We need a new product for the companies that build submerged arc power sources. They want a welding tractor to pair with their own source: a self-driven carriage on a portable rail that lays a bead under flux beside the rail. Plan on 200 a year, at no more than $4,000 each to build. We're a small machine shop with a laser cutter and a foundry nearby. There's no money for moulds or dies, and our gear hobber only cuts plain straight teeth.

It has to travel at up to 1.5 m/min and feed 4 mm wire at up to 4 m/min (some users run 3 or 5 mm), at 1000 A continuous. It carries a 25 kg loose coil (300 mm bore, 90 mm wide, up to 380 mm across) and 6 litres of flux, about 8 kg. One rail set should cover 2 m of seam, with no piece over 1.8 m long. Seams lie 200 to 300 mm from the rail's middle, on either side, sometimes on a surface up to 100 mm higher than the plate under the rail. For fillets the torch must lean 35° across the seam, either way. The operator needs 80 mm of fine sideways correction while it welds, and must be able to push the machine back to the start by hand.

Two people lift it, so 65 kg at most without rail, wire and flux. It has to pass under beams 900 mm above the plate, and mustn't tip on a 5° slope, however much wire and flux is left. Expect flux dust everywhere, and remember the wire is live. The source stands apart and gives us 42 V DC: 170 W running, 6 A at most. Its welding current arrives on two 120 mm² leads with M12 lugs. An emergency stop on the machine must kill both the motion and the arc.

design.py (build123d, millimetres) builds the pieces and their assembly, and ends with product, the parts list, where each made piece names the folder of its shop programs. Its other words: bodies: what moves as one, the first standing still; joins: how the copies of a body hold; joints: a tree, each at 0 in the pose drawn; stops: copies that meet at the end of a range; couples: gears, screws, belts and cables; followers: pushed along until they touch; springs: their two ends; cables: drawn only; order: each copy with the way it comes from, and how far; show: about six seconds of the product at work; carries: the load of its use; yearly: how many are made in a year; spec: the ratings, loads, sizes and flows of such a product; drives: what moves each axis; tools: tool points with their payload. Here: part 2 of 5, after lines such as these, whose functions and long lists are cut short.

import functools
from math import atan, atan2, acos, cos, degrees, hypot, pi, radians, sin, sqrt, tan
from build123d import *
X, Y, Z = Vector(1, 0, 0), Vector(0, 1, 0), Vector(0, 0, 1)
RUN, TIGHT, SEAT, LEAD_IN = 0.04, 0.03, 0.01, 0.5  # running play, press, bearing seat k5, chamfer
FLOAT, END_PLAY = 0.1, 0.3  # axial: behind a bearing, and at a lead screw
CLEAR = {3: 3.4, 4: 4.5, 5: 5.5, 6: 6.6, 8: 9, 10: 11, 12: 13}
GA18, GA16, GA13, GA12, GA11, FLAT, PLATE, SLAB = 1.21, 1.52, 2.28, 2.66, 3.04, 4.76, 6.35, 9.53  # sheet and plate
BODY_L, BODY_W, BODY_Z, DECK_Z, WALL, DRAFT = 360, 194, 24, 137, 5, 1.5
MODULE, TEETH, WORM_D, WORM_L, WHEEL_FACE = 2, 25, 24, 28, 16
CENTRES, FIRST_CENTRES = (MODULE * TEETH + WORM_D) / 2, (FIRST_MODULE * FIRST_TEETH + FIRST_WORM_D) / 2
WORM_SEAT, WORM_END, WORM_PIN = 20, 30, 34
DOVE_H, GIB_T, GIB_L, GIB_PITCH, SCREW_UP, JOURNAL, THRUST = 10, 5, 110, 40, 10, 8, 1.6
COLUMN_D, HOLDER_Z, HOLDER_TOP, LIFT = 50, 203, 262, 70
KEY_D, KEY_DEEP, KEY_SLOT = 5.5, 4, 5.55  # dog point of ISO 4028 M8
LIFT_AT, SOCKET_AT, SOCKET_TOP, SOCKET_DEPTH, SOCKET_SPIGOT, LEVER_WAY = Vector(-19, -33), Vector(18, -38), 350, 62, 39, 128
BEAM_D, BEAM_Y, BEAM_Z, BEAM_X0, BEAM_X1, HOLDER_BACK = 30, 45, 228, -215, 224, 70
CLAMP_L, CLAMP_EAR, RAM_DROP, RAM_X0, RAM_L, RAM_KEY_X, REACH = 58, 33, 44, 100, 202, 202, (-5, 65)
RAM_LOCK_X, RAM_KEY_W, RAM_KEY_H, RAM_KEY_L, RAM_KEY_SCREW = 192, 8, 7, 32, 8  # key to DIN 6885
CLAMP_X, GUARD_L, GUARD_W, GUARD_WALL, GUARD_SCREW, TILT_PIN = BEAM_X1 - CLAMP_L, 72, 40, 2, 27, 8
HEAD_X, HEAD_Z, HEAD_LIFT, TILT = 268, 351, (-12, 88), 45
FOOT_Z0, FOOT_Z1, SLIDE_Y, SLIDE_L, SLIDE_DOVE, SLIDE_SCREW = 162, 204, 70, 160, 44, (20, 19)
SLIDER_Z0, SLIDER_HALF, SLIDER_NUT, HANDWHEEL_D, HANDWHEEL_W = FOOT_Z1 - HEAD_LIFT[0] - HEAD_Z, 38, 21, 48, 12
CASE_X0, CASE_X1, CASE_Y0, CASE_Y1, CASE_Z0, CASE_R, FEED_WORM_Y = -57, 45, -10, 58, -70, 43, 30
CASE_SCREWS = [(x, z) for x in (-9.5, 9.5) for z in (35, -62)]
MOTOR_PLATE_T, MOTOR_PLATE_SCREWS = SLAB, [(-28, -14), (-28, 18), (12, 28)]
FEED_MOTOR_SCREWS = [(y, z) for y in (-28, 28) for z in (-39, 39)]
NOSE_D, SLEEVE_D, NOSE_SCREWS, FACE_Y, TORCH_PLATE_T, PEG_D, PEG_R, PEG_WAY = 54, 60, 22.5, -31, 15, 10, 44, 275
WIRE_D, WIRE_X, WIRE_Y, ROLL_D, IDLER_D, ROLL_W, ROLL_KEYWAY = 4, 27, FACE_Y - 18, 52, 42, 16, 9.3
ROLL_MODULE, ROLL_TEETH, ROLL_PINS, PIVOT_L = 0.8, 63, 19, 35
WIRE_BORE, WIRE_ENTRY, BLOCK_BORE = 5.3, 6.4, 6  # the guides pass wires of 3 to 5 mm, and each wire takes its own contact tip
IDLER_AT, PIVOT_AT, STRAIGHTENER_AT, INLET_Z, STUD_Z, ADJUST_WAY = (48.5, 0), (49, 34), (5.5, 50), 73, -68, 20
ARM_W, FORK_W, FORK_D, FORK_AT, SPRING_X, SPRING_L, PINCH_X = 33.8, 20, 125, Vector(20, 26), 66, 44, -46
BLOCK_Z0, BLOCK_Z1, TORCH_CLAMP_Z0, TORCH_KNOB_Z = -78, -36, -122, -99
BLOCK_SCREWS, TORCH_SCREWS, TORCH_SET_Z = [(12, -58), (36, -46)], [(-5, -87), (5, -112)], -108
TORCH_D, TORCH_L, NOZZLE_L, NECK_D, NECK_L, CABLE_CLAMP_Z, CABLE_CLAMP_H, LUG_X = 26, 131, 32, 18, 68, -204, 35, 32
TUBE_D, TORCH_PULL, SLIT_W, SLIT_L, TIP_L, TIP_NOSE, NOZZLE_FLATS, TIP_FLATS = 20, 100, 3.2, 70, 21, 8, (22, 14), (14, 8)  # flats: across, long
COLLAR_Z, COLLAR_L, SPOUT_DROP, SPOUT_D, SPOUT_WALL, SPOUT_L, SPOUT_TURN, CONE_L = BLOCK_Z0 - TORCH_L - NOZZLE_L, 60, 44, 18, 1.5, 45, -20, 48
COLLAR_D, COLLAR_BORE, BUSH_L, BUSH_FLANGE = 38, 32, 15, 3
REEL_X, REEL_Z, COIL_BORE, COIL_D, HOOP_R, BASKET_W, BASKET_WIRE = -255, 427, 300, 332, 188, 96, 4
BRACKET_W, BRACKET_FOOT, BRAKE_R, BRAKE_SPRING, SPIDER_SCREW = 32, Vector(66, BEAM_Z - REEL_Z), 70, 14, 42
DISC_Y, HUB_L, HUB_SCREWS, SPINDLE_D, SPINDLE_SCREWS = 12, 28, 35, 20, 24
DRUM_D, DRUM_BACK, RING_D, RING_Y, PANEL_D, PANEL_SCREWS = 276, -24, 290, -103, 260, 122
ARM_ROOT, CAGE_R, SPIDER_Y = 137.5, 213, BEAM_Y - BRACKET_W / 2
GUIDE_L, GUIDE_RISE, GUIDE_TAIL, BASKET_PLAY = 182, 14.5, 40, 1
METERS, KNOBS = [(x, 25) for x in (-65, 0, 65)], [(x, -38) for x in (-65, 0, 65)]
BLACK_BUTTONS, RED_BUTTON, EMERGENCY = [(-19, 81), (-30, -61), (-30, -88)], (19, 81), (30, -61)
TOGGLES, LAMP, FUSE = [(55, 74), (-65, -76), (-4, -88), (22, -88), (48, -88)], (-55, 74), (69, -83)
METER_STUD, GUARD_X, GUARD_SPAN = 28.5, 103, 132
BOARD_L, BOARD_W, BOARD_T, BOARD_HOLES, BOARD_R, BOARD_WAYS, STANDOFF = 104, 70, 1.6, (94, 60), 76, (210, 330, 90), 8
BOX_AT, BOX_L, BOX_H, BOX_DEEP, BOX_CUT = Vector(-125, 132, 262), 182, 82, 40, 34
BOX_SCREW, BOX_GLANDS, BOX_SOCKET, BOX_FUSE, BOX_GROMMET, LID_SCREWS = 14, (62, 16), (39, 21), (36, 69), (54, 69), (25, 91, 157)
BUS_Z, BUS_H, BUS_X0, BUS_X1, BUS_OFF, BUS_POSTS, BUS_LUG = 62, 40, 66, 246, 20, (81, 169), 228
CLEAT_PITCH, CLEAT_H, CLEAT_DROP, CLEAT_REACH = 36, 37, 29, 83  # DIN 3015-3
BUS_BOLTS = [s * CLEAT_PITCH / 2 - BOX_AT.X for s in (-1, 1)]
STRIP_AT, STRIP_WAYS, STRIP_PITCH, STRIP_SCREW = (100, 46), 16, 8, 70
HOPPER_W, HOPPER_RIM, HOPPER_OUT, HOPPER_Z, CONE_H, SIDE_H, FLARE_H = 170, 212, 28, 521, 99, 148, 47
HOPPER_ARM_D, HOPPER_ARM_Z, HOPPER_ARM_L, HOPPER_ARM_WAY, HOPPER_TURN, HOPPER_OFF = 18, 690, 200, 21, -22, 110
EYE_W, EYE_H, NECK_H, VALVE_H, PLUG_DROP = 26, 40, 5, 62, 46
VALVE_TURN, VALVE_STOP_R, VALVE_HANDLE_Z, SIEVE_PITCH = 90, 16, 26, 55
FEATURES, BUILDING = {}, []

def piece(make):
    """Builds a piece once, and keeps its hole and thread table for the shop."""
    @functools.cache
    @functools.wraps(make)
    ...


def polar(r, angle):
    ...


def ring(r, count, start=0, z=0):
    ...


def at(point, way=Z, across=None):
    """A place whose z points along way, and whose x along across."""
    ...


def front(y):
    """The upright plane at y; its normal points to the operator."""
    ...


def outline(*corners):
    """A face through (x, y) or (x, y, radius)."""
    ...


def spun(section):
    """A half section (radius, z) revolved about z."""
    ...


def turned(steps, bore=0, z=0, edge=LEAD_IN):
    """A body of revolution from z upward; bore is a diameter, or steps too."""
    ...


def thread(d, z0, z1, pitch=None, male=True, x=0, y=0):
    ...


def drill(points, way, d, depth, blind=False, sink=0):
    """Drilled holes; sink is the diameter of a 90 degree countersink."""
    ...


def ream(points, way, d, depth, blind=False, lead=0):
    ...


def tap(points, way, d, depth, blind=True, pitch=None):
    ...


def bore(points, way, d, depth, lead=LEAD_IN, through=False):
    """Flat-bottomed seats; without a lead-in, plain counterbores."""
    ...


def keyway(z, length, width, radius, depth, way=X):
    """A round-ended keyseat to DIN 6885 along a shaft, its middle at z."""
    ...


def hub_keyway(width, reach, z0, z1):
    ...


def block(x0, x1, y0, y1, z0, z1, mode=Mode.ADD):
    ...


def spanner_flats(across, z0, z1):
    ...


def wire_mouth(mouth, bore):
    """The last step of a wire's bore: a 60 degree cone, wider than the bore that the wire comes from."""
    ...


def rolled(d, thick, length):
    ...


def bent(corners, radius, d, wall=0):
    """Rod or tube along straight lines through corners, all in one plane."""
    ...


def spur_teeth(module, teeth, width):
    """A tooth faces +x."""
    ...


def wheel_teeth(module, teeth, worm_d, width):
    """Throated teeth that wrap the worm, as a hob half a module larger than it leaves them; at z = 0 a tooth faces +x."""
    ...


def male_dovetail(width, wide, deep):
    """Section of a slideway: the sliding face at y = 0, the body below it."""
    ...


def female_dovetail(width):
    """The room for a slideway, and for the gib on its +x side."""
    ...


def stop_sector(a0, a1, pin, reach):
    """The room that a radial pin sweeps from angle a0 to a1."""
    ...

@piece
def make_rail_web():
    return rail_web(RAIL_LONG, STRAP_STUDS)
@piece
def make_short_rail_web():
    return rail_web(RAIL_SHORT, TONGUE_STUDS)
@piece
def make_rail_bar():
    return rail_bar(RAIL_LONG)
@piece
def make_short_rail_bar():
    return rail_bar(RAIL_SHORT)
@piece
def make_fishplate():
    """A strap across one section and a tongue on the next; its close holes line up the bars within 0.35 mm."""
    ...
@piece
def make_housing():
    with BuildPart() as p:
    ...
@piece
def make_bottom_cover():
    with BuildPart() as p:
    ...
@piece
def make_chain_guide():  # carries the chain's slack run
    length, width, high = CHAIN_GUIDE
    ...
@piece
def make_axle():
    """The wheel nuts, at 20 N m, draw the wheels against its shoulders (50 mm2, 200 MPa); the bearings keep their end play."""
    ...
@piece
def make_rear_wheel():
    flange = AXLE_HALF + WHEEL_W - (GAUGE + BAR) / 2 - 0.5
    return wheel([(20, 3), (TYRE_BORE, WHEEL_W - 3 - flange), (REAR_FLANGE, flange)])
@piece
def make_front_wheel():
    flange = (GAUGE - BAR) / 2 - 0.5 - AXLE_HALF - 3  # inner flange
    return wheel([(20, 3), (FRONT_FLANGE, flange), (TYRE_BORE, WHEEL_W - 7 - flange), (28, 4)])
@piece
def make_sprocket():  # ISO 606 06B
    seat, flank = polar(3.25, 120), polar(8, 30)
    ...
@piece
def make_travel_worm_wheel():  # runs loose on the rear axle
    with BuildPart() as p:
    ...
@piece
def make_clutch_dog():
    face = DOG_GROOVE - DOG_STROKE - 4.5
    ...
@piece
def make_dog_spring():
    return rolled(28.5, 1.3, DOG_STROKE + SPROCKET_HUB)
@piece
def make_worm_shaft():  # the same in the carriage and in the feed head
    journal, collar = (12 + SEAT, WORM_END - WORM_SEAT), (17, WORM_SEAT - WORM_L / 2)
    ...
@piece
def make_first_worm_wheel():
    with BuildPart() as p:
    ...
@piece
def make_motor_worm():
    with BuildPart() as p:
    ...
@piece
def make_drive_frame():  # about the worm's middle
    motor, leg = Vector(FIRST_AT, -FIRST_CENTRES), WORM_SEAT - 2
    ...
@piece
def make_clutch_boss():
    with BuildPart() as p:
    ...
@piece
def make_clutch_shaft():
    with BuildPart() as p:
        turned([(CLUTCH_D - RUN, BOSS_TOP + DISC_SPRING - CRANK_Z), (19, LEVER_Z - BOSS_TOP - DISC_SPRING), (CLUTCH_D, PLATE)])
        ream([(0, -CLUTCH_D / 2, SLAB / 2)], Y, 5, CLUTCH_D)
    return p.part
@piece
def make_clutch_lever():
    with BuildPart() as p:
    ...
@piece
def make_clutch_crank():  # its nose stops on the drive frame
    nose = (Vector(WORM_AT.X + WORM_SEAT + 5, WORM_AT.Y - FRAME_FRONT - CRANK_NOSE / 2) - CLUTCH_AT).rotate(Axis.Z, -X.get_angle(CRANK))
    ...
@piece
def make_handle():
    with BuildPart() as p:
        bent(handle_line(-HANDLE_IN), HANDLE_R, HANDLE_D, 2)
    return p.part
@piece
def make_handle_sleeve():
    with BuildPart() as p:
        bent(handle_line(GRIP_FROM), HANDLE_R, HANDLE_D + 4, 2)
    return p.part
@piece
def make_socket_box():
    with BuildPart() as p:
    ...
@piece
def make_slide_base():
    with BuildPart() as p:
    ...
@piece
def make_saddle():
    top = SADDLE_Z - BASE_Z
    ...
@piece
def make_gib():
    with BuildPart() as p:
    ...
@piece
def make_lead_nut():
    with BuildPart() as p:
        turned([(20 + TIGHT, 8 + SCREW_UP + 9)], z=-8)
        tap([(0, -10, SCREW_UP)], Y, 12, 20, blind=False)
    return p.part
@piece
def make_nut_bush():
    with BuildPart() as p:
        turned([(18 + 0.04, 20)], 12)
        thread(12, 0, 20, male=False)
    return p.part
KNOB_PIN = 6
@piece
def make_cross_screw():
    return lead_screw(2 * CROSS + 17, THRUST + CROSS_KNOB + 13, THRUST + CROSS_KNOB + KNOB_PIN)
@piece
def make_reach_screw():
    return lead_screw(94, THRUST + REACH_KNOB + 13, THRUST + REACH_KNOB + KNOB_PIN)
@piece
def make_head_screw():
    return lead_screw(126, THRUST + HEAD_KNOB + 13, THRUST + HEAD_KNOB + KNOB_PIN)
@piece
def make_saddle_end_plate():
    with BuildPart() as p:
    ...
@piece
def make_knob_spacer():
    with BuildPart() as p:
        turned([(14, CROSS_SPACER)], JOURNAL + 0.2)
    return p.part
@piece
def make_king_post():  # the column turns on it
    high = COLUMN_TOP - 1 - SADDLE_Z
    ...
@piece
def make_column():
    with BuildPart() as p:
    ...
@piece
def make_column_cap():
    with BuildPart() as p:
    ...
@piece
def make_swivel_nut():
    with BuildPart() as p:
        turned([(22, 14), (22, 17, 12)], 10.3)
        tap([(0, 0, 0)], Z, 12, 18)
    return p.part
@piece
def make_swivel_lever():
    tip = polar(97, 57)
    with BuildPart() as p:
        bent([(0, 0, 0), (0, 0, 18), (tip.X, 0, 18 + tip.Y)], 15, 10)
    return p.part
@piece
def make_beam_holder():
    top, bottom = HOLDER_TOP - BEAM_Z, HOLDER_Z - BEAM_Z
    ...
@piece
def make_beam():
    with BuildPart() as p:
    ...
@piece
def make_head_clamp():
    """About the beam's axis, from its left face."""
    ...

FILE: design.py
@piece
def make_ram():
    with BuildPart() as p:
        turned([(BEAM_D - RUN, RAM_L)], [(18, 20), (13, 74), (13, 0, 3.9), (0, RAM_L - 97.9)])
        keyway(RAM_KEY_X - RAM_X0 - sum(REACH) / 2, REACH[1] - REACH[0] + RAM_KEY_L + RUN, RAM_KEY_W + RUN, BEAM_D / 2, KEY_DEEP)
        ream([(0, BEAM_D / 2, HEAD_X - RAM_X0)], -Y, 6, BEAM_D)
    return p.part


@piece
def make_ram_key():  # screwed into the head clamp; it takes the head's torque at 12 MPa and ends the reach
    with BuildPart() as p:
        with BuildSketch():
            SlotOverall(RAM_KEY_L, RAM_KEY_W)
        extrude(amount=-RAM_KEY_H)
        tap([X * s * RAM_KEY_SCREW for s in (-1, 1)], -Z, 4, RAM_KEY_H, blind=False)
    return p.part


@piece
def make_ram_guard():
    with BuildPart() as p:
        with BuildSketch():
            RectangleRounded(GUARD_W, GUARD_W, 2 * GUARD_WALL)
            offset(amount=-GUARD_WALL, mode=Mode.SUBTRACT)
        extrude(amount=GUARD_L)
    return p.part


@piece
def make_guard_flange():
    with BuildPart() as p:
        with BuildSketch():
            RectangleRounded(2 * GUARD_SCREW + 12, 46, 4)
            Circle(16, mode=Mode.SUBTRACT)
            with GridLocations(2 * GUARD_SCREW, 0, 2, 1):
                Circle(CLEAR[4] / 2, mode=Mode.SUBTRACT)
        extrude(amount=GA11)
    return p.part


@piece
def make_guard_end():
    with BuildPart() as p:
        with BuildSketch():
            RectangleRounded(GUARD_W, GUARD_W, 2 * GUARD_WALL)
        extrude(amount=FLAT)
        ream([(0, 0, 0)], Z, JOURNAL, FLAT, lead=LEAD_IN)
    return p.part


@piece
def make_reach_knob():
    with BuildPart() as p:
        turned([(16, 11), (28, 20)], JOURNAL, edge=1)
        ream([(8, 0, KNOB_PIN)], -X, 3 - TIGHT, 16)
    return p.part


@piece
def make_slide_foot():
    """About the ram's axis."""
    z0, z1, y = FOOT_Z0 - BEAM_Z + RAM_DROP, FOOT_Z1 - BEAM_Z + RAM_DROP, SLIDE_Y - BEAM_Y
    with BuildPart() as p:
        with BuildSketch(Plane.XY.offset(z0)):
            add(outline((-32, -22, 4), (32, -22, 4), (32, y + 29, 4), (-32, y + 29, 4)))
        extrude(amount=z1 - z0)
        bore([(-32, 0, 0)], X, BEAM_D, 64, through=True)
        ream([(0, 0, z1)], -Z, 6 - TIGHT, z1 - z0)
        ream([(0, y + SCREW_UP, z1)], -Z, JOURNAL, z1 - z0, lead=LEAD_IN)
        screws = [(s * SLIDE_SCREW[0], y + SLIDE_SCREW[1], z0) for s in (-1, 1)]
        drill(screws, Z, CLEAR[8], z1 - z0)
        bore(screws, Z, 14, 9, lead=0)
    return p.part


@piece
def make_head_slideway():
    with BuildPart() as p:
        with BuildSketch(Plane.XZ):
            add(male_dovetail(SLIDE_DOVE, 60, 28))
        extrude(amount=-SLIDE_L)
        with BuildSketch():
            with Locations((0, SLIDER_NUT + HEAD_LIFT[1] - HEAD_LIFT[0] - 0.5 - 70)):
                SlotCenterToCenter(140, 21, rotation=90)
        extrude(amount=-2 * SCREW_UP, mode=Mode.SUBTRACT)
        tap([(s * SLIDE_SCREW[0], 0, -SLIDE_SCREW[1]) for s in (-1, 1)], Y, 8, 19)
    return p.part


@piece
def make_head_slider():
    """Lies as the saddle does: the gear case stands on +z, y is up"""
    thick = SLIDE_Y - CASE_Y1
    with BuildPart() as p:
        with BuildSketch(Plane.XY.offset(-DOVE_H)):
            add(outline((-SLIDER_HALF, SLIDER_Z0, 3), (SLIDER_HALF, SLIDER_Z0, 3), (SLIDER_HALF, CASE_R, 9), (-SLIDER_HALF, CASE_R, 9)))
        extrude(amount=DOVE_H + thick)
        with BuildSketch(Plane.XZ):
            add(female_dovetail(SLIDE_DOVE))
        extrude(amount=1 - SLIDER_Z0, both=True, mode=Mode.SUBTRACT)
        drill([(x, y, 0) for x, y in CASE_SCREWS], Z, CLEAR[6], thick)
        bore([(x, y, 0) for x, y in CASE_SCREWS], Z, 11, 6.5, lead=0)
        bore([(0, SLIDER_Z0 + SLIDER_NUT, 0)], Z, 20, 8)
        tap([(SLIDER_HALF, SLIDER_Z0 + GIB_L / 2 + k * GIB_PITCH, -DOVE_H / 2) for k in (-1, 0, 1)], -X, 5, 16, blind=False)
    return p.part


@piece
def make_head_handwheel():
    with BuildPart() as p:
        turned([(16, 11), (HANDWHEEL_D, HANDWHEEL_W)], JOURNAL, edge=1)
        with BuildSketch(Plane.XY.offset(11)):
            with PolarLocations(28, 8):
                Circle(7)
        extrude(amount=HANDWHEEL_W, mode=Mode.SUBTRACT)
        ream([(8, 0, KNOB_PIN)], -X, 3 - TIGHT, 16)
    return p.part


# ---------------------------------------------------------------- feed head and torch

def gear_case_core():
    return at((0, 0, 0), Y) * spun([(0, FACE_Y - 22), (12.5, FACE_Y - 22), (14, -10), (18, -10), (19, 21), (25, 21), (26, CASE_Y1 + 2), (24.5, CASE_Y1 + 22), (0, CASE_Y1 + 22)])


@functools.cache
def gear_case_casting():
    with BuildPart() as p:
        with BuildSketch(front(CASE_Y1 + 2)):
            add(outline((CASE_X0 - 4, CASE_Z0 - 1, 8), (CASE_X1 + 4, CASE_Z0 - 1, 8), (CASE_X1 + 4, CASE_R + 1, 32), (CASE_X0 - 4, CASE_R + 1, 36)))
        extrude(amount=CASE_Y1 - CASE_Y0 + 4, taper=DRAFT)
        with BuildSketch(front(CASE_Y0 - 2)):
            Circle(NOSE_D / 2 + 2.5)
        extrude(amount=CASE_Y0 - FACE_Y, taper=DRAFT)
        add(gear_case_core(), mode=Mode.SUBTRACT)
    return p.part


@piece
def make_gear_case():
    worm = Vector(0, FEED_WORM_Y, -CENTRES)
    with BuildPart() as p:
        add(gear_case_casting())
        block(CASE_X0, CASE_X1, FACE_Y, CASE_Y1, -90, 90, Mode.INTERSECT)
        with BuildSketch(front(CASE_Y0)):
            Circle(120)
            Circle((NOSE_D - RUN) / 2, mode=Mode.SUBTRACT)
        extrude(amount=CASE_Y0 - FACE_Y + 1, mode=Mode.SUBTRACT)
        bore([Y * CASE_Y1], -Y, 61, 3)
        bore([Y * (CASE_Y1 - 3)], -Y, 57, 36)
        bore([Y * 19], -Y, 42, 31)
        bore([Y * -12], -Y, 32, 13, lead=0, through=True)
        bore([Y * FACE_Y], Y, 35, 7)
        bore([worm + X * CASE_X0], X, 32 - SEAT, -CASE_X0 - WORM_SEAT + FLOAT)
        bore([worm + X * CASE_X1], -X, 32 - SEAT, CASE_X1 - WORM_SEAT + FLOAT)
        bore([worm + X * (WORM_SEAT - FLOAT)], -X, 29, 2 * (WORM_SEAT - FLOAT), lead=0, through=True)
        tap([(x, CASE_Y1, z) for x, z in CASE_SCREWS], -Y, 6, 16)
        tap([worm + (CASE_X0, y, z) for y, z in MOTOR_PLATE_SCREWS], X, 5, 13)
        tap([(q.X, FACE_Y, q.Y) for q in ring(NOSE_SCREWS, 3, 90)], Y, 4, 9)
        peg = polar(PEG_R, PEG_WAY)
        ream([(peg.X, CASE_Y0, peg.Y)], Y, PEG_D + 0.03, 10, blind=True, lead=LEAD_IN)
    return p.part


@piece
def make_gear_cover():
    with BuildPart() as p:
        turned([(60.8, 3), (57 - RUN, 13)], [(32, 4 - 2 * FLOAT), (42, 12 + 2 * FLOAT)])
    return p.part


@piece
def make_feed_worm_wheel():
    with BuildPart() as p:
        turned([(MODULE * (TEETH + 2), WHEEL_FACE)], 20 + 0.02, z=-WHEEL_FACE / 2)
        hub_keyway(6, 12.8, -WHEEL_FACE / 2, WHEEL_FACE / 2)
        wheel_teeth(MODULE, TEETH, WORM_D, WHEEL_FACE)
    return p.part


@piece
def make_feed_shaft():
    """z runs toward the operator, from the front bearing's inner face."""
    with BuildPart() as p:
        turned([(20 + SEAT, 32), (25, 22), (20 + SEAT, 37), (14 - 0.02, 19.5), (7.7, 3), (10, 16.5)], z=-54)
        thread(10, 59.5, 76)
        keyway(-FEED_WORM_Y - 0.5, 14, 6, 10, 3.5)
        keyway(-WIRE_Y - 2.5, 16, 5, 7, 3)
    return p.part


@piece
def make_spacer_ring():
    with BuildPart() as p:
        turned([(26, 4)], 20.5, edge=0.3)
    return p.part


@piece
def make_motor_coupling():
    with BuildPart() as p:
        turned([(18, 34)], 10)
        ream([(0, 9, WORM_PIN - WORM_END)], -Y, 3 - TIGHT, 18)
        hub_keyway(3, 6.4, 0, 34)
    return p.part


@piece
def make_motor_plate():
    with BuildPart() as p:
        with BuildSketch():
            add(outline((-40, -50, 10), (40, -50, 10), (40, 62, 24), (-40, 62, 24)))
            Circle(16.3, mode=Mode.SUBTRACT)
        extrude(amount=MOTOR_PLATE_T)
        drill([(x, y, 0) for x, y in MOTOR_PLATE_SCREWS], Z, CLEAR[5], MOTOR_PLATE_T, sink=11.4)
        tap([(x, y, 0) for x, y in FEED_MOTOR_SCREWS], Z, 6, MOTOR_PLATE_T, blind=False)
    return p.part


@piece
def make_nose_sleeve():  # holds the live torch plate 6 mm off the gear case
    with BuildPart() as p:
        turned([(70, CASE_Y0 - FACE_Y - TORCH_PLATE_T - 0.2), (SLEEVE_D - RUN, TORCH_PLATE_T + 0.2)], NOSE_D)
        block(-40, 0, -1, 1, 0, CASE_Y0 - FACE_Y, Mode.SUBTRACT)
    return p.part


@piece
def make_nose_ring():
    with BuildPart() as p:
        turned([(66, 4)], 24)
        drill(ring(NOSE_SCREWS, 3, 90, 4), -Z, CLEAR[4], 4, sink=9.2)
    return p.part


@piece
def make_stop_peg():
    with BuildPart() as p:
        turned([(PEG_D, 20)])
    return p.part


@piece
def make_torch_plate():
    """Seen from the operator, about the feed roll; its face is at z = 0."""
    with BuildPart() as p:
        with BuildSketch():
            add(outline((-55, -20, 4), (-34, -20, 5), (-42, -36, 8), (-14, -55, 10), (-14, TORCH_CLAMP_Z0, 14), (45, TORCH_CLAMP_Z0, 14), (45, 8, 10),
                        (62, 26, 8), (60, 46, 8), (36, 83, 6), (17, 83, 6), (12, 44, 10), (-20, 40, 14), (-36, 20, 5), (-55, 20, 4)))
        extrude(amount=-TORCH_PLATE_T)
        with BuildSketch(Plane.XY.offset(-TORCH_PLATE_T)):  # tilt stop
            SlotArc(Edge.make_circle(PEG_R, start_angle=PEG_WAY - TILT, end_angle=PEG_WAY + TILT), PEG_D + 0.2)
        extrude(amount=5, mode=Mode.SUBTRACT)
        bore([(0, 0, -TORCH_PLATE_T)], Z, SLEEVE_D, TORCH_PLATE_T, through=True)
        ream([(*PIVOT_AT, 0)], -Z, 12, TORCH_PLATE_T, lead=LEAD_IN)
        ream([(WIRE_X, INLET_Z, 0)], -Z, 10, TORCH_PLATE_T, lead=LEAD_IN)
        drill([(x, y, -TORCH_PLATE_T) for x, y in BLOCK_SCREWS], Z, CLEAR[5], TORCH_PLATE_T, sink=11.4)
        tap([(x, y, 0) for x, y in TORCH_SCREWS], -Z, 6, TORCH_PLATE_T, blind=False)
        drill([(PINCH_X, 20, -TORCH_PLATE_T / 2)], -Y, CLEAR[6], 19, blind=True)
        tap([(PINCH_X, -1, -TORCH_PLATE_T / 2)], -Y, 6, 13)
        block(-60, 0, -1, 1, -TORCH_PLATE_T, 0, Mode.SUBTRACT)
    return p.part


def vee(d, wire_r, angle):
    """Steps of a roll whose V groove holds the wire's middle at wire_r."""
    root = wire_r - WIRE_D / 2 / sin(radians(angle / 2))
    half = round((d / 2 - root) * tan(radians(angle / 2)), 1)
    return [(d, ROLL_W / 2 - half), (d, 2 * root + 0.4, half - 0.5), (2 * root - 1, 1), (2 * root + 0.4, d, half - 0.5), (d, ROLL_W / 2 - half)]


@piece
def make_feed_roll():
    with BuildPart() as p:
        turned(vee(ROLL_D, WIRE_X, 120), 30, z=-ROLL_W / 2)  # with a slot for debris
        drill(ring(ROLL_PINS, 3, 60, -ROLL_W / 2), Z, 4.1, ROLL_W)
        spur_teeth(ROLL_MODULE, ROLL_TEETH, ROLL_W)  # they bite the wire
    return p.part


@piece
def make_roll_hub():  # insulates the feed roll
    with BuildPart() as p:
        turned([(48, 4), (30 - RUN, ROLL_W - 0.2)], 14)
        with BuildSketch():  # a milled keyway
            with Locations((ROLL_KEYWAY / 2, 0)):
                SlotCenterToCenter(ROLL_KEYWAY, 5)
        extrude(amount=ROLL_W + 4, mode=Mode.SUBTRACT)
        bore(ring(ROLL_PINS, 3, 60, 4), -Z, 4, 3, lead=0)  # blind, so that no live pin reaches the case
    return p.part


@piece
def make_roll_cap():
    with BuildPart() as p:
        turned([(40, 4)], 10.5, edge=1)
    return p.part


@piece
def make_idler_roll():
    with BuildPart() as p:
        turned(vee(IDLER_D, IDLER_AT[0] - WIRE_X, 150), [(26, 3.5), (30 - SEAT, 12.5)], z=-ROLL_W / 2)
    return p.part


@piece
def make_roll_spacer():
    with BuildPart() as p:
        turned([(15, (FORK_W - 9) / 2)], 10.2, edge=0.3)
    return p.part


@piece
def make_roll_pin():
    with BuildPart() as p:
        turned([(15, 3), (10 + SEAT, 4.5 + ARM_W / 2)], z=-7.5)
    return p.part


@piece
def make_pivot_post():
    with BuildPart() as p:
        turned([(12 + TIGHT, 14), (10 - RUN, PIVOT_L)], z=-14)
        tap([Z * PIVOT_L], -Z, 5, 11)
    return p.part


@piece
def make_pressure_arm():
    """About the feed roll; the wire runs at z = 0."""
    with BuildPart() as p:
        with BuildSketch():
            add(outline((36, 46, 11), (60, 46, 11), (74, 11, 20), (80, -38, 60), (77, -89, 4), (66, -89, 4), (40, -14, 30)))
        extrude(amount=ARM_W / 2, both=True)
        with BuildSketch():
            with Locations(FORK_AT + Y * 40):
                SlotCenterToCenter(80, FORK_D, rotation=90)
        extrude(amount=FORK_W / 2, both=True, mode=Mode.SUBTRACT)
        ream([(*PIVOT_AT, ARM_W / 2)], -Z, 10, ARM_W, lead=LEAD_IN)
        ream([(*IDLER_AT, ARM_W / 2)], -Z, 10 - TIGHT, ARM_W, lead=LEAD_IN)
        bore([(80, STUD_Z, 0)], -X, 20, 80 - SPRING_X, lead=0)
        drill([(SPRING_X, STUD_Z, 0)], -X, 11, 17)
    return p.part


@piece
def make_pressure_spring():
    return rolled(18.5, 3.5, SPRING_L)


def adjuster_place(distance):
    """On the line of the straightener's screw, measured from the inlet post."""
    return at(Vector(WIRE_X, INLET_Z) + polar(distance, ADJUST_WAY), polar(1, ADJUST_WAY))


@piece
def make_straightener_arm():
    near, far = (Vector(WIRE_X, INLET_Z) + polar(r, ADJUST_WAY) + polar(9, ADJUST_WAY + 90) for r in (9, 21))
    down = polar(30, ADJUST_WAY - 90)
    back = [(*tuple(far + down)[:2], 6), (far.X, far.Y, 2)]
    with BuildPart() as p:
        with BuildSketch(Plane.XY.offset(0.2 - FORK_W / 2)):
            add(outline((40, 25, 8), (58, 25, 8), (58, 48), *back, (near.X, near.Y), (*tuple(near + down * 0.6)[:2], 8), (33, 48, 1), (40, 48, 4.5)))
        extrude(amount=FORK_W - 0.2)
        block(30, 70, 20, 48, FORK_W / 2 - 0.2, FORK_W, Mode.SUBTRACT)
        with BuildSketch(Plane.XY.offset(FORK_W / 2)):
            add(outline((-11, 33, 15), (21, 33, 6), (29, 48, 4.5), (58, 48), *back, (near.X, near.Y), (-11, 65, 15)))
        extrude(amount=(ARM_W - FORK_W) / 2)
        ream([(*PIVOT_AT, 0.2 - FORK_W / 2)], Z, 10, FORK_W - 0.4, lead=LEAD_IN)
        ream([(*STRAIGHTENER_AT, FORK_W / 2)], Z, 10 - TIGHT, (ARM_W - FORK_W) / 2, lead=LEAD_IN)
        tap([adjuster_place(21).position], -polar(1, ADJUST_WAY), 8, 12, blind=False)
    return p.part


@piece
def make_inlet_post():
    with BuildPart() as p:
        turned([(10 + TIGHT, 14), (12, FACE_Y - WIRE_Y + 8)], z=-14)
        ream([(0, 6, FACE_Y - WIRE_Y)], -Y, 8, 12)
    return p.part


@piece
def make_guide_tube():
    """The straightener bends the wire against its hardened bore. The entry is wider, since a thick wire leaves the rolls off centre."""
    with BuildPart() as p:
        turned([(8 + TIGHT, 12), (10, 20)], [(WIRE_BORE, 13), (WIRE_BORE, WIRE_ENTRY, 0.3), (WIRE_ENTRY, 17.7), (WIRE_ENTRY, WIRE_ENTRY + 2, 1)], edge=0.3)
    return p.part


@piece
def make_guide_block():
    wire = FACE_Y - WIRE_Y
    with BuildPart() as p:
        with BuildSketch():
            add(outline((2, BLOCK_Z0, 2), (44, BLOCK_Z0, 2), (44, BLOCK_Z1, 4), (2, BLOCK_Z1, 4)))
        extrude(amount=35)
        ream([(WIRE_X, BLOCK_Z1, wire)], -Y, 8, 13, blind=True, lead=LEAD_IN)
        drill([(WIRE_X, BLOCK_Z0, wire)], Y, BLOCK_BORE, 30)
        tap([(x, y, 0) for x, y in BLOCK_SCREWS], Z, 5, 12)
        drill([(44, STUD_Z, wire)], -X, 6.8, 24, blind=True)
        tap([(44, STUD_Z, wire)], -X, 8, 14)
    return p.part


@piece
def make_torch_clamp():
    wire, thick = FACE_Y - WIRE_Y, 41
    with BuildPart() as p:
        with BuildSketch():
            add(outline((-14, TORCH_CLAMP_Z0, 14), (45, TORCH_CLAMP_Z0, 4), (45, BLOCK_Z0, 2), (-14, BLOCK_Z0, 5)))
        extrude(amount=thick)
        chamfer(p.edges().group_by(Axis.Z)[-1], 1.5)
        bore([(WIRE_X, TORCH_CLAMP_Z0, wire)], Y, TORCH_D, BLOCK_Z0 - TORCH_CLAMP_Z0, through=True)
        drill([(x, y, thick) for x, y in TORCH_SCREWS], -Z, CLEAR[6], thick)
        bore([(x, y, thick) for x, y in TORCH_SCREWS], -Z, 11, 8, lead=0)
        tap([(-14, TORCH_KNOB_Z, wire)], X, 8, 29, blind=False)
        tap([(WIRE_X, TORCH_SET_Z, thick)], -Z, 5, 11, blind=False)  # a light screw keeps the torch in while its knob is slack
    return p.part


@piece
def make_torch_body():
    """The cable clamp squeezes its slit end on the contact tube."""
    with BuildPart() as p:
        turned([(TORCH_D - RUN, TORCH_L)], TUBE_D + 0.03)
        with BuildSketch(Plane.YZ):
            SlotOverall(2 * SLIT_L, SLIT_W, rotation=90)
        extrude(amount=TORCH_D, both=True, mode=Mode.SUBTRACT)
    return p.part


@piece
def make_contact_tube():  # drawn out, it brings a tilted torch down to the joint
    mouth = wire_mouth(18, 10)
    with BuildPart() as p:
        turned([(TUBE_D, TORCH_L - 1)], [(14, 21), (12.5, 4), (12.5, 10, 0.8), (10, TORCH_L - 26.8 - mouth[2]), mouth])
        thread(14, 0, 21, 1.5, male=False)
    return p.part


@piece
def make_contact_nozzle():
    top, mouth = NECK_L + NOZZLE_L, wire_mouth(11.5, 8)
    with BuildPart() as p:
        turned([(NECK_D, NECK_L - BUSH_L), (20, BUSH_L - 3), (NECK_D, 3), (TORCH_D, NOZZLE_L), (11.8, 3), (14, 15)],
               [(12, 17), (10.3, 4.3), (10.3, 8, 0.7), (8, top - 4 - mouth[2]), mouth])
        spanner_flats(NOZZLE_FLATS[0], top - NOZZLE_FLATS[1], top)
        thread(12, 0, 17, male=False)
        thread(20, NECK_L - BUSH_L, NECK_L - 3, 1.5)
        thread(14, top + 3, top + 18, 1.5)
    return p.part


@piece
def make_contact_tip():  # its flats stand below the flux collar
    mouth = wire_mouth(8.8, WIRE_D + 0.3)
    with BuildPart() as p:
        turned([(9, 13, TIP_NOSE), (16, TIP_L - TIP_NOSE), (9.4, 3), (12, 10)], [(WIRE_D + 0.3, TIP_L + 13 - mouth[2]), mouth], z=-TIP_L)
        spanner_flats(TIP_FLATS[0], TIP_NOSE - TIP_L, TIP_NOSE - TIP_L + TIP_FLATS[1])
        thread(12, 3, 13)
    return p.part


@piece
def make_cable_clamp():
    with BuildPart() as p:
        with BuildSketch() as s:
            Circle(18)
            add(outline((0, -10), (LUG_X + 14, -10, 2), (LUG_X + 14, 10, 2), (0, 10)))
            fillet([v for v in s.vertices() if 10 < v.X < 18], 7)
        extrude(amount=CABLE_CLAMP_H)
        bore([(0, 0, CABLE_CLAMP_H)], -Z, TORCH_D, CABLE_CLAMP_H, through=True)
        drill([(LUG_X, -10, CABLE_CLAMP_H / 2)], Y, CLEAR[12], 20)  # for M12 cable lugs
        block(0, 60, -1, 1, 0, CABLE_CLAMP_H, Mode.SUBTRACT)
    return p.part


SPOUT_WAY = (Y + Z).normalized()


@piece
def make_collar_bush():  # insulates collar, spout and cone from the nozzle
    with BuildPart() as p:
        turned([(COLLAR_BORE - 0.1, BUSH_L - BUSH_FLANGE), (COLLAR_D, BUSH_FLANGE)], 20, z=-BUSH_L)
        thread(20, -BUSH_L, 0, 1.5, male=False)
    return p.part


@piece
def make_flux_collar():
    with BuildPart() as p:
        turned([(COLLAR_D, COLLAR_L - BUSH_FLANGE)], COLLAR_BORE, z=-COLLAR_L)
        tap([(-COLLAR_D / 2, 0, -9)], X, 5, 4, blind=False)
        bore([SPOUT_WAY * 37 - Z * SPOUT_DROP], -SPOUT_WAY, SPOUT_D + 0.1, 25, lead=0)
    return p.part


@piece
def make_flux_spout():
    with BuildPart() as p:
        with BuildSketch(Plane.XY.offset(-SPOUT_D)):
            Circle(SPOUT_D / 2)
            Circle(SPOUT_D / 2 - SPOUT_WALL, mode=Mode.SUBTRACT)
        extrude(amount=SPOUT_D + SPOUT_L)
        split(bisect_by=Plane((0, 0, 0), z_dir=Z - X))
    return p.part


@piece
def make_flux_cone():
    with BuildPart() as p:
        turned([(30, 46, 28), (46, CONE_L - 28)], [(24, 38.2, 28), (38.2, CONE_L - 28)], z=-CONE_L)
        for side in (-1, 1):
            tap([(side * 23, 0, -7)], -side * X, 4, 5, blind=False)
    return p.part


# ---------------------------------------------------------------- reel and control drum (z toward the operator)

BRACKET_WAY = degrees(atan2(BRACKET_FOOT.Y, BRACKET_FOOT.X))


@functools.cache
def reel_bracket_casting():
    with BuildPart() as p:
        with BuildSketch():
            with Locations(BRACKET_FOOT / 2):
                SlotCenterToCenter(BRACKET_FOOT.length - 8, 38, rotation=BRACKET_WAY)
        extrude(amount=11, both=True, taper=3)
        with BuildSketch():
            with Locations(polar(BRAKE_R / 2, BRACKET_WAY)):
                SlotCenterToCenter(BRAKE_R, 28, rotation=BRACKET_WAY)
        extrude(amount=BRACKET_W / 2 + 2, both=True, taper=3)
        with BuildSketch():
            Circle(26)
        extrude(amount=BRACKET_W / 2 + 2, both=True, taper=3)
        add(at(BRACKET_FOOT, X) * spun([(0, -29), (24, -27), (24, 27), (0, 29)]))
    return p.part


@piece
def make_reel_bracket():
    half = BRACKET_W / 2
    with BuildPart() as p:
        add(reel_bracket_casting())
        for z in (half, -half - 5):
            block(-40, 60, -100, 40, z, z + 5, Mode.SUBTRACT)
        bore([Z * half], -Z, SPINDLE_D + 0.03, BRACKET_W, through=True)
        bore([BRACKET_FOOT + X * 29], -X, 38, 3.5, lead=0)
        bore([BRACKET_FOOT + X * 25.5], -X, BEAM_D, 55, through=True)
        ream([BRACKET_FOOT + Z * 24], -Z, 8 - TIGHT, 48)
        tap([polar(SPIDER_SCREW, BRACKET_WAY) + Z * half], -Z, 6, 13)
        drill([polar(BRAKE_R, BRACKET_WAY) - Z * half], Z, 10.3, BRACKET_W)
        tap([polar(BRAKE_R, BRACKET_WAY) - Z * half], Z, 12, 14)
        tap([Y * 26], -Y, 6, 17, blind=False)
    return p.part


@piece
def make_reel_spindle():
    """Hollow, for the control cable; z runs from the drum's back to the bracket"""
    length = BEAM_Y + BRACKET_W / 2 - DRUM_BACK
    with BuildPart() as p:
        turned([(24, 4), (62, 6), (26, 2), (SPINDLE_D + SEAT, length - 10), (17.8, 2.5), (20, 12.5)], 13, z=-4)
        thread(20, length + 0.5, length + 13, 1.5)
        keyway(BEAM_Y - DRUM_BACK, 14, 6.2, SPINDLE_D / 2, 1)
        tap(ring(SPINDLE_SCREWS, 4, 45), Z, 5, 6, blind=False)
    return p.part


@piece
def make_reel_spacer():
    with BuildPart() as p:
        turned([(26, SPIDER_Y - PLATE - DISC_Y)], 20.5, edge=0.3)
    return p.part


@piece
def make_reel_hub():  # insulates the live coil
    with BuildPart() as p:
        turned([(56, 2), (84, 8), (56, HUB_L - 8)], [(42 - TIGHT, 14), (36, HUB_L - 24 - 2 * FLOAT), (42 - TIGHT, 12 + 2 * FLOAT)], z=-2)
        drill(ring(HUB_SCREWS, 4), Z, CLEAR[5], 8)
    return p.part


@piece
def make_reel_disc():
    with BuildPart() as p:
        with BuildSketch():
            Circle(COIL_BORE / 2 + 8)
            Circle(28.1, mode=Mode.SUBTRACT)
            with PolarLocations(HUB_SCREWS, 4):
                Circle(CLEAR[5] / 2, mode=Mode.SUBTRACT)
            with PolarLocations(109, 10):
                Circle(27, mode=Mode.SUBTRACT)
        extrude(amount=GA13)
    return p.part


@piece
def make_reel_core():
    return rolled(COIL_BORE - 2 * (BASKET_WIRE + BASKET_PLAY), GA18, BASKET_W + BASKET_WIRE)


@piece
def make_basket_rib():
    """The basket is two like halves, which go into a bought coil from either side; their ribs lie side by side under it"""
    seat = (COIL_BORE - BASKET_WIRE) / 2
    with BuildPart() as p:
        bent([(HOOP_R + 5, 0, 0), (seat, 0, 0), (seat, 0, BASKET_W - 8)], 6, BASKET_WIRE)
    return p.part


@piece
def make_basket_hoop():
    with BuildPart() as p:
        Torus(HOOP_R, BASKET_WIRE / 2)
    return p.part


@piece
def make_brake_pad():
    with BuildPart() as p:
        turned([(10, 24)])
    return p.part


@piece
def make_brake_spring():
    return rolled(9.5, 1.4, BRAKE_SPRING)


@piece
def make_rear_spider():
    with BuildPart() as p:
        with BuildSketch():
            Circle(54)
            with PolarLocations(CAGE_R / 2, 4, 45):
                SlotCenterToCenter(CAGE_R, 20)
            Circle(SPINDLE_D / 2 + 0.15, mode=Mode.SUBTRACT)
            with Locations(polar(SPIDER_SCREW, BRACKET_WAY)):
                Circle(CLEAR[6] / 2, mode=Mode.SUBTRACT)
        extrude(amount=PLATE)
        drill(ring(CAGE_R, 4, 45), Z, CLEAR[5], PLATE)
        tap([polar(CAGE_R - GUIDE_TAIL, 45)], Z, 5, PLATE, blind=False)
    return p.part


CAGE_L = SPIDER_Y - PLATE - RING_Y


@piece
def make_cage_rod():
    with BuildPart() as p:
        turned([(10, CAGE_L), (6, 14)])
        thread(6, CAGE_L + 3, CAGE_L + 14)
        tap([(0, 0, 0)], Z, 5, 16)
    return p.part


@piece
def make_cage_roller():
    return rolled(16, 2.9, CAGE_L - 1)


@piece
def make_reel_arm():
    length = CAGE_R - ARM_ROOT
    with BuildPart() as p:
        with BuildSketch():
            with Locations((length / 2, 0)):
                SlotCenterToCenter(length, 14.5)
            for x, d in ((0, CLEAR[5]), (length, CLEAR[6])):
                with Locations((x, 0)):
                    Circle(d / 2, mode=Mode.SUBTRACT)
        extrude(amount=FLAT)
    return p.part


@piece
def make_reel_arm_pad():  # keeps the live basket off the earthed arms and drum
    with BuildPart() as p:
        turned([(14, 9)])
    return p.part


@piece
def make_guide_arm():
    tail = polar(-GUIDE_TAIL, 45 - GUIDE_RISE)  # lies behind the spider's arm
    with BuildPart() as p:
        with BuildSketch():
            with Locations((GUIDE_L / 2, 0)):
                SlotCenterToCenter(GUIDE_L, 19)
            with Locations(tail / 2):
                SlotCenterToCenter(GUIDE_TAIL, 19, rotation=45 - GUIDE_RISE)
        extrude(amount=PLATE)
        drill([(0, 0, 0), tail], Z, CLEAR[5], PLATE)
        tap([X * GUIDE_L], Z, 6, PLATE, blind=False)
    return p.part


@piece
def make_guide_roller():
    with BuildPart() as p:
        turned([(46, 4), (46, 34, 3.8), (34, 4.2), (34, 46, 3.8), (46, 4)], 8.1)
    return p.part


def board_place(k):
    """On the drum's back plate; the terminals' edge, -y, faces the spindle."""
    return Rot(0, 0, BOARD_WAYS[k] - 90) * Pos(0, BOARD_R)


BOARD_POSTS = [board_place(k) * Pos(i * BOARD_HOLES[0] / 2, j * BOARD_HOLES[1] / 2) for k in range(3) for i in (-1, 1) for j in (-1, 1)]


@piece
def make_drum_back():
    with BuildPart() as p:
        with BuildSketch():
            Circle(DRUM_D / 2)
            Circle(12.1, mode=Mode.SUBTRACT)
            with PolarLocations(SPINDLE_SCREWS, 4, 45):
                Circle(CLEAR[5] / 2, mode=Mode.SUBTRACT)
            with Locations(BOARD_POSTS):
                Circle(2.1, mode=Mode.SUBTRACT)
        extrude(amount=GA13)
    return p.part


@piece
def make_drum_shell():
    return rolled(DRUM_D, GA18, DRUM_BACK - GA13 - RING_Y - PLATE)


@piece
def make_drum_ring():
    with BuildPart() as p:
        with BuildSketch():
            Circle(RING_D / 2)
            Circle(PANEL_D / 2 - 3, mode=Mode.SUBTRACT)
            with PolarLocations(PANEL_SCREWS + 5, 4):
                SlotCenterToCenter(10, 14)
        extrude(amount=-PLATE)
        tap(ring(PANEL_SCREWS, 4), -Z, 4, PLATE, blind=False)
        tap(ring(ARM_ROOT, 4, 45), -Z, 5, PLATE, blind=False)
    return p.part


DIAL_TICKS = [(Vector(knob) + polar(20.5, a), Vector(knob) + polar(23.5, a)) for knob in KNOBS for a in range(-60, 241, 30)]


@piece
def make_panel():
    with BuildPart() as p:
        with BuildSketch():
            Circle(PANEL_D / 2)
            for places, d in ((METERS, 48.5), (KNOBS, 10.2), (TOGGLES, 6.2), (BLACK_BUTTONS + [RED_BUTTON, LAMP, FUSE], 12.2), ([EMERGENCY], 16.2), (ring(PANEL_SCREWS, 4), CLEAR[4]),
                              ([(x, y + s * METER_STUD) for x, y in METERS for s in (-1, 1)], CLEAR[3]),
                              ([(i * GUARD_X, j * GUARD_SPAN / 2) for i in (-1, 1) for j in (-1, 1)], CLEAR[3])):
                with Locations(places):
                    Circle(d / 2, mode=Mode.SUBTRACT)
        extrude(amount=-GA12)
        with BuildSketch():
            with Locations([at((a + b) / 2, Z, b - a) for a, b in DIAL_TICKS]):
                Rectangle(3, 0.3)
        extrude(amount=-0.3, mode=Mode.SUBTRACT)
    return p.part


@piece
def make_panel_guard():
    ends = [(0, s * GUARD_SPAN / 2, 0) for s in (-1, 1)]
    with BuildPart() as p:
        bent([ends[0], (0, -GUARD_SPAN / 2, 26), (0, GUARD_SPAN / 2, 26), ends[1]], 10, 6)
        tap(ends, Z, 3, 7)
    return p.part


def bare_board():
    with BuildPart() as p:
        with BuildSketch():
            Rectangle(BOARD_L, BOARD_W)
            with GridLocations(*BOARD_HOLES, 2, 2):
                Circle(1.6, mode=Mode.SUBTRACT)
        extrude(amount=BOARD_T)
    return p.part


@piece
def make_drive_board():  # for the wire feed
    return bare_board()


@piece
def make_travel_board():
    return bare_board()


@piece
def make_sequence_board():
    return bare_board()


# ---------------------------------------------------------------- junction box

BOX_CORNERS = [(0, 0), (BOX_L - BOX_CUT, 0), (BOX_L, BOX_CUT), (BOX_L, BOX_H), (0, BOX_H)]
BOX_RELIEF, LID_LIP = 1, 16

def flange(a, b, high, thick, radius):
    """A wall bent up from the edge a to b of a flat base, which lies to the left of it."""
    a, b = Vector(a), Vector(b)
    along, out = (b - a).normalized(), radius + thick
    BUILDING[-1].setdefault("flanges", []).append({"a": a, "b": b, "high": high, "radius": radius})
    with BuildSketch(Plane(a, x_dir=along.cross(Z), z_dir=-along)) as section:
        with BuildLine():
            RadiusArc((0, 0), (out, out), -out)
            Polyline((out, out), (out, high), (radius, high), (radius, out))
            RadiusArc((radius, out), (0, thick), radius)
            Line((0, thick), (0, 0))
        make_face()
    extrude(section.sketch, amount=(b - a).length, dir=along)


@piece
def make_junction_box():
    m, slant = 2 * GA16, 2 * GA16 * tan(radians(22.5))
    base = [Vector(c) for c in ((m, m), (BOX_L - BOX_CUT - slant, m), (BOX_L - m, BOX_CUT + slant), (BOX_L - m, BOX_H - m), (m, BOX_H - m))]
    with BuildPart() as p:
        with BuildSketch():  # holes
            Polygon(*base, align=None)
            for places, d in (([BOX_SOCKET], 22.3), ([BOX_FUSE], 12.2), ([BOX_GROMMET], 6), ([(x, BUS_Z) for x in BUS_POSTS], CLEAR[6]),
                              ([(STRIP_AT[0] + s * STRIP_SCREW, STRIP_AT[1]) for s in (-1, 1)], CLEAR[3])):
                with Locations(places):
                    Circle(d / 2, mode=Mode.SUBTRACT)
        extrude(amount=GA16)
        for a, b in zip(base, base[1:] + base[:1]):
            gap = (b - a).normalized() * BOX_RELIEF
            flange(a + gap, b - gap, BOX_DEEP - GA16 * (a is base[3]), GA16, GA16)
        drill([(x, 0, 20) for x in BOX_GLANDS], Y, 12.2, GA16)
        drill([(-BOX_AT.X + s * BOX_SCREW, 0, 20) for s in (-1, 1)], Y, CLEAR[5], GA16)
        drill([(0, BOX_H - 24, 20)], X, 16.5, GA16)
        drill([(x, BOX_H, BOX_DEEP - 8) for x in LID_SCREWS], -Y, 2.3, GA16)
    return p.part


@piece
def make_junction_lid():
    """Lies on its face, its lip up."""
    with BuildPart() as p:
        with BuildSketch():
            add(outline(*[(-x, min(y, BOX_H - GA16)) for x, y in BOX_CORNERS]))
        extrude(amount=GA16)
        flange((0, BOX_H - GA16), (-BOX_L, BOX_H - GA16), LID_LIP, GA16, GA16)
        drill([(-x, BOX_H + GA16, GA16 + 8) for x in LID_SCREWS], -Y, 3.2, GA16)
    return p.part


@piece
def make_box_bracket():
    """A U, its back down: one leg on the beam holder, the box on its back, and the cleat of the towed leads on the other leg"""
    half, bend, drop = 30, 2 * FLAT, HOLDER_TOP - BEAM_Z + 17
    with BuildPart() as p:
        with BuildSketch():
            with Locations((0, CLEAT_REACH / 2)):
                Rectangle(2 * half, CLEAT_REACH - 2 * bend)
        extrude(amount=FLAT)
        flange((-half, bend), (half, bend), drop + 8, FLAT, FLAT)
        flange((half, CLEAT_REACH - bend), (-half, CLEAT_REACH - bend), CLEAT_DROP + 14, FLAT, FLAT)
        drill([(s * BOX_SCREW, 0, drop) for s in (-1, 1)], Y, CLEAR[6], FLAT)
        tap([(s * BOX_SCREW, BOX_AT.Y - HOLDER_BACK - 20, 0) for s in (-1, 1)], Z, 5, FLAT, blind=False)
        tap([(0, CLEAT_REACH, CLEAT_DROP)], -Y, 8, FLAT, blind=False)
    return p.part


@piece
def make_bus_bar():
    """381 mm2: at 1000 A it runs about 45 K warm."""
    with BuildPart() as p:
        with BuildSketch(Plane.YZ.offset(BUS_X0)):
            RectangleRounded(BUS_H, SLAB, 1, align=(Align.CENTER, Align.MIN))
        extrude(amount=BUS_X1 - BUS_X0)
        drill([(x, 0, 0) for x in BUS_POSTS], Z, CLEAR[6], SLAB)
        drill([(x, 0, 0) for x in (*BUS_BOLTS, BUS_LUG)], Z, CLEAR[12], SLAB)  # for M12 cable lugs
        with BuildSketch():  # for the square of DIN 603 M12
            with Locations([(x, 0) for x in BUS_BOLTS]):
                Rectangle(CLEAR[12], CLEAR[12])
        extrude(amount=SLAB, mode=Mode.SUBTRACT)
    return p.part


# ---------------------------------------------------------------- hopper

SWING = (-4, 35)


@piece
def make_arm_socket():
    high = SOCKET_TOP - HOLDER_TOP
    with BuildPart() as p:
        turned([(16 - RUN, SOCKET_SPIGOT), (22, 14), (30, high - 14)], [(0, SOCKET_SPIGOT + high - SOCKET_DEPTH - 5.5), (0, 18.25, 5.5), (18.25, SOCKET_DEPTH)], z=-SOCKET_SPIGOT)
        with BuildSketch(Plane.XY.offset(high)):  # swing stop
            add(stop_sector(90 + SWING[0], 90 + SWING[1], 5, 20))
        extrude(amount=-6, mode=Mode.SUBTRACT)
        tap([(15, 0, high - 20)], -X, 6, 7, blind=False)
    return p.part


@piece
def make_hopper_arm():
    """From the top of its socket."""
    high = HOPPER_ARM_Z - SOCKET_TOP
    with BuildPart() as p:
        bent([(0, 0, 2 - SOCKET_DEPTH), (0, 0, high), (HOPPER_ARM_L - EYE_W / 2, 0, high)], 36, HOPPER_ARM_D, 4)
        ream([(0, HOPPER_ARM_D / 2, -3.5)], -Y, 5 - TIGHT, HOPPER_ARM_D)
    return p.part


@piece
def make_arm_sleeve():  # the live wire runs under the arm
    high = HOPPER_ARM_Z - SOCKET_TOP
    with BuildPart() as p:
        bent([(0, 0, 100), (0, 0, high), (HOPPER_ARM_L - EYE_W / 2 - 2, 0, high)], 36, HOPPER_ARM_D + 4, 2)
    return p.part


@piece
def make_arm_eye():
    with BuildPart() as p:
        with BuildSketch():
            Rectangle(EYE_W, EYE_W)
        extrude(amount=EYE_H / 2, both=True)
        drill([(0, 0, EYE_H / 2)], -Z, 14, EYE_H, sink=15)
    return p.part


@piece
def make_eye_bush():  # insulates the hopper
    with BuildPart() as p:
        turned([(13.9, EYE_H / 2 - 1), (24, 3)], 8.2, z=1 - EYE_H / 2)
    return p.part


@piece
def make_hopper_clevis():
    half, pin = EYE_H / 2 + 3 - GA11, HOPPER_OFF - HOPPER_W / 2 - GA11
    with BuildPart() as p:
        with BuildSketch():
            Rectangle(36, 2 * half)
        extrude(amount=GA11)
        for s in (-1, 1):
            flange((s * 18, s * half), (-s * 18, s * half), pin + 13, GA11, GA11)
        for s in (-1, 1):
            drill([(0, s * (half + 2 * GA11), pin)], -s * Y, 8.4, GA11)
    return p.part


@piece
def make_hopper_pad():
    with BuildPart() as p:
        with BuildSketch():
            RectangleRounded(52, 80, 3)
        extrude(amount=GA11)
    return p.part


HOPPER_LINE = [(HOPPER_OUT / 2 - GA16, 0), (HOPPER_W / 2 - GA16, CONE_H), (HOPPER_W / 2 - GA16, CONE_H + SIDE_H), (HOPPER_RIM / 2 - GA16, CONE_H + SIDE_H + FLARE_H)]
HOPPER_BEND = 2


def hopper_flats():
    """Cone, wall and flare along the inner face: start, end and outward normal, each as (0, y, z)."""
    corners = [Vector(0, -w, z) for w, z in HOPPER_LINE]
    ways = [(b - a).normalized() for a, b in zip(corners, corners[1:])]
    back = [0, *(r * tan(radians(u.get_angle(v)) / 2) for r, u, v in zip((HOPPER_BEND, HOPPER_BEND + GA16), ways, ways[1:])), 0]
    return [(corners[k] + ways[k] * back[k], corners[k + 1] - ways[k] * back[k + 1], X.cross(ways[k])) for k in range(3)]


def hopper_widths():
    """Half the width at the start and the end of each flat."""
    outlet, wall, _, rim = (half for half, _ in HOPPER_LINE)
    return [(outlet, -hopper_flats()[0][1].Y), (wall, wall), (wall, rim)]


@piece
def make_hopper_side():
    """One of four, welded corner to corner."""
    def section(point, out, half):
        return Face(Wire.make_polygon([point - X * half, point + X * half, point + X * half + out * GA16, point - X * half + out * GA16]))
    flats, widths = hopper_flats(), hopper_widths()
    with BuildPart() as p:
        for (a, b, out), (w0, w1) in zip(flats, widths):
            extrude(Face(Wire.make_polygon([a - X * w0, a + X * w0, b + X * w1, b - X * w1])), amount=GA16, dir=out)
        for (_, b, out), (_, _, after), radius, (_, half) in zip(flats, flats[1:], (-HOPPER_BEND, HOPPER_BEND + GA16), widths):
            revolve(section(b, out, half), Axis(b + out * radius, out.cross(after)), out.get_angle(after))
    return p.part


NECK_Z = -GA16 * sin(atan((HOPPER_W - HOPPER_OUT) / 2 / CONE_H))
SIEVE_W = 180
SIEVE_Z = CONE_H + SIDE_H + FLARE_H * (SIEVE_W - HOPPER_W + 2 * GA16) / (HOPPER_RIM - HOPPER_W)


@piece
def make_sieve():
    with BuildPart() as p:
        with BuildSketch():
            RectangleRounded(SIEVE_W, SIEVE_W, 4)
            with GridLocations(SIEVE_PITCH, 8, 3, 20):
                SlotOverall(50, 4, mode=Mode.SUBTRACT)
        extrude(amount=GA18)
    return p.part


@piece
def make_sieve_bail():
    with BuildPart() as p:
        bent([(side * SIEVE_PITCH / 2, 0, z) for side, z in ((-1, 0), (-1, 26), (1, 26), (1, 0))], 8, 4)
    return p.part


@piece
def make_hopper_neck():
    with BuildPart() as p:
        turned([(22, 22), (19.8, 2.5), (25, NECK_H - 2), (40, 2)], 15, z=-NECK_H - 24.5)
        thread(22, -NECK_H - 2.5, -NECK_H - 24.5, 1.5)
    return p.part


@piece
def make_valve_body():
    with BuildPart() as p:
        turned([(SPOUT_D, 20), (36, VALVE_H - 14), (27, 14)], [(14, VALVE_H - 12.9), (14, 20.5, 1.9), (20.5, 4), (22, 27)], z=-VALVE_H - 20)
        thread(22, 0, -27, 1.5, male=False)
        bore([(-18, 0, -PLUG_DROP)], X, 25, 5.5, lead=0)
        bore([(18, 0, -PLUG_DROP)], -X, 25, 5.5, lead=0)
        bore([(-12.5, 0, -PLUG_DROP)], X, 20, 25, through=True)
        ream([(-18, 0, VALVE_STOP_R - PLUG_DROP)], X, 4 - TIGHT, 5, blind=True)
    return p.part


@piece
def make_valve_plug():
    with BuildPart() as p:
        turned([(20 - 0.06, 25.6), (24, 6), (36, 3), (24, 10)], z=-13.1)
        with BuildSketch(Plane.XY.offset(18.5)):  # the notch's ends stop it open and shut
            add(stop_sector(-VALVE_TURN, 0, 4.1, 20))
            Circle(VALVE_STOP_R, mode=Mode.SUBTRACT)
            SlotArc(Edge.make_circle(VALVE_STOP_R, start_angle=-VALVE_TURN, end_angle=0), 4.15)
        extrude(amount=3, mode=Mode.SUBTRACT)
        drill([(10, 0, 0)], -X, 13, 20)
        ream([(12, 0, VALVE_HANDLE_Z)], -X, 5 - TIGHT, 24)
        tap([(0, 0, -13.1)], Z, 5, 7.5, blind=False)
    return p.part


# ---------------------------------------------------------------- bought parts

HEX_FLATS = {3: 5.5, 5: 8, 6: 10, 8: 13, 10: 16, 12: 18, 20: 30}


def hexagon(flats, z0, z1, mode=Mode.ADD):
    with BuildSketch(Plane.XY.offset(z0)) as s:
        RegularPolygon(flats / 2, 6, major_radius=False)
    extrude(s.sketch, amount=z1 - z0, mode=mode)


def rod(d, z0, z1, place=Pos(), mode=Mode.ADD):
    add(place * Solid.make_cylinder(d / 2, z1 - z0, Plane((0, 0, z0))), mode=mode)


def shank(d, length):
    return [(0, -length), (0.4 * d, -length), (d / 2, 0.1 * d - length)]


@piece
def make_cap_screw(d, length):
    head, key = {4: (7, 3), 5: (8.5, 4), 6: (10, 5), 8: (13, 6)}[d]
    with BuildPart() as p:
        add(spun([*shank(d, length), (d / 2, 0), (head / 2, 0), (head / 2, 0.9 * d), (head / 2 - 0.1 * d, d), (0, d)]))
        hexagon(key, 0.45 * d, d, Mode.SUBTRACT)
    return p.part
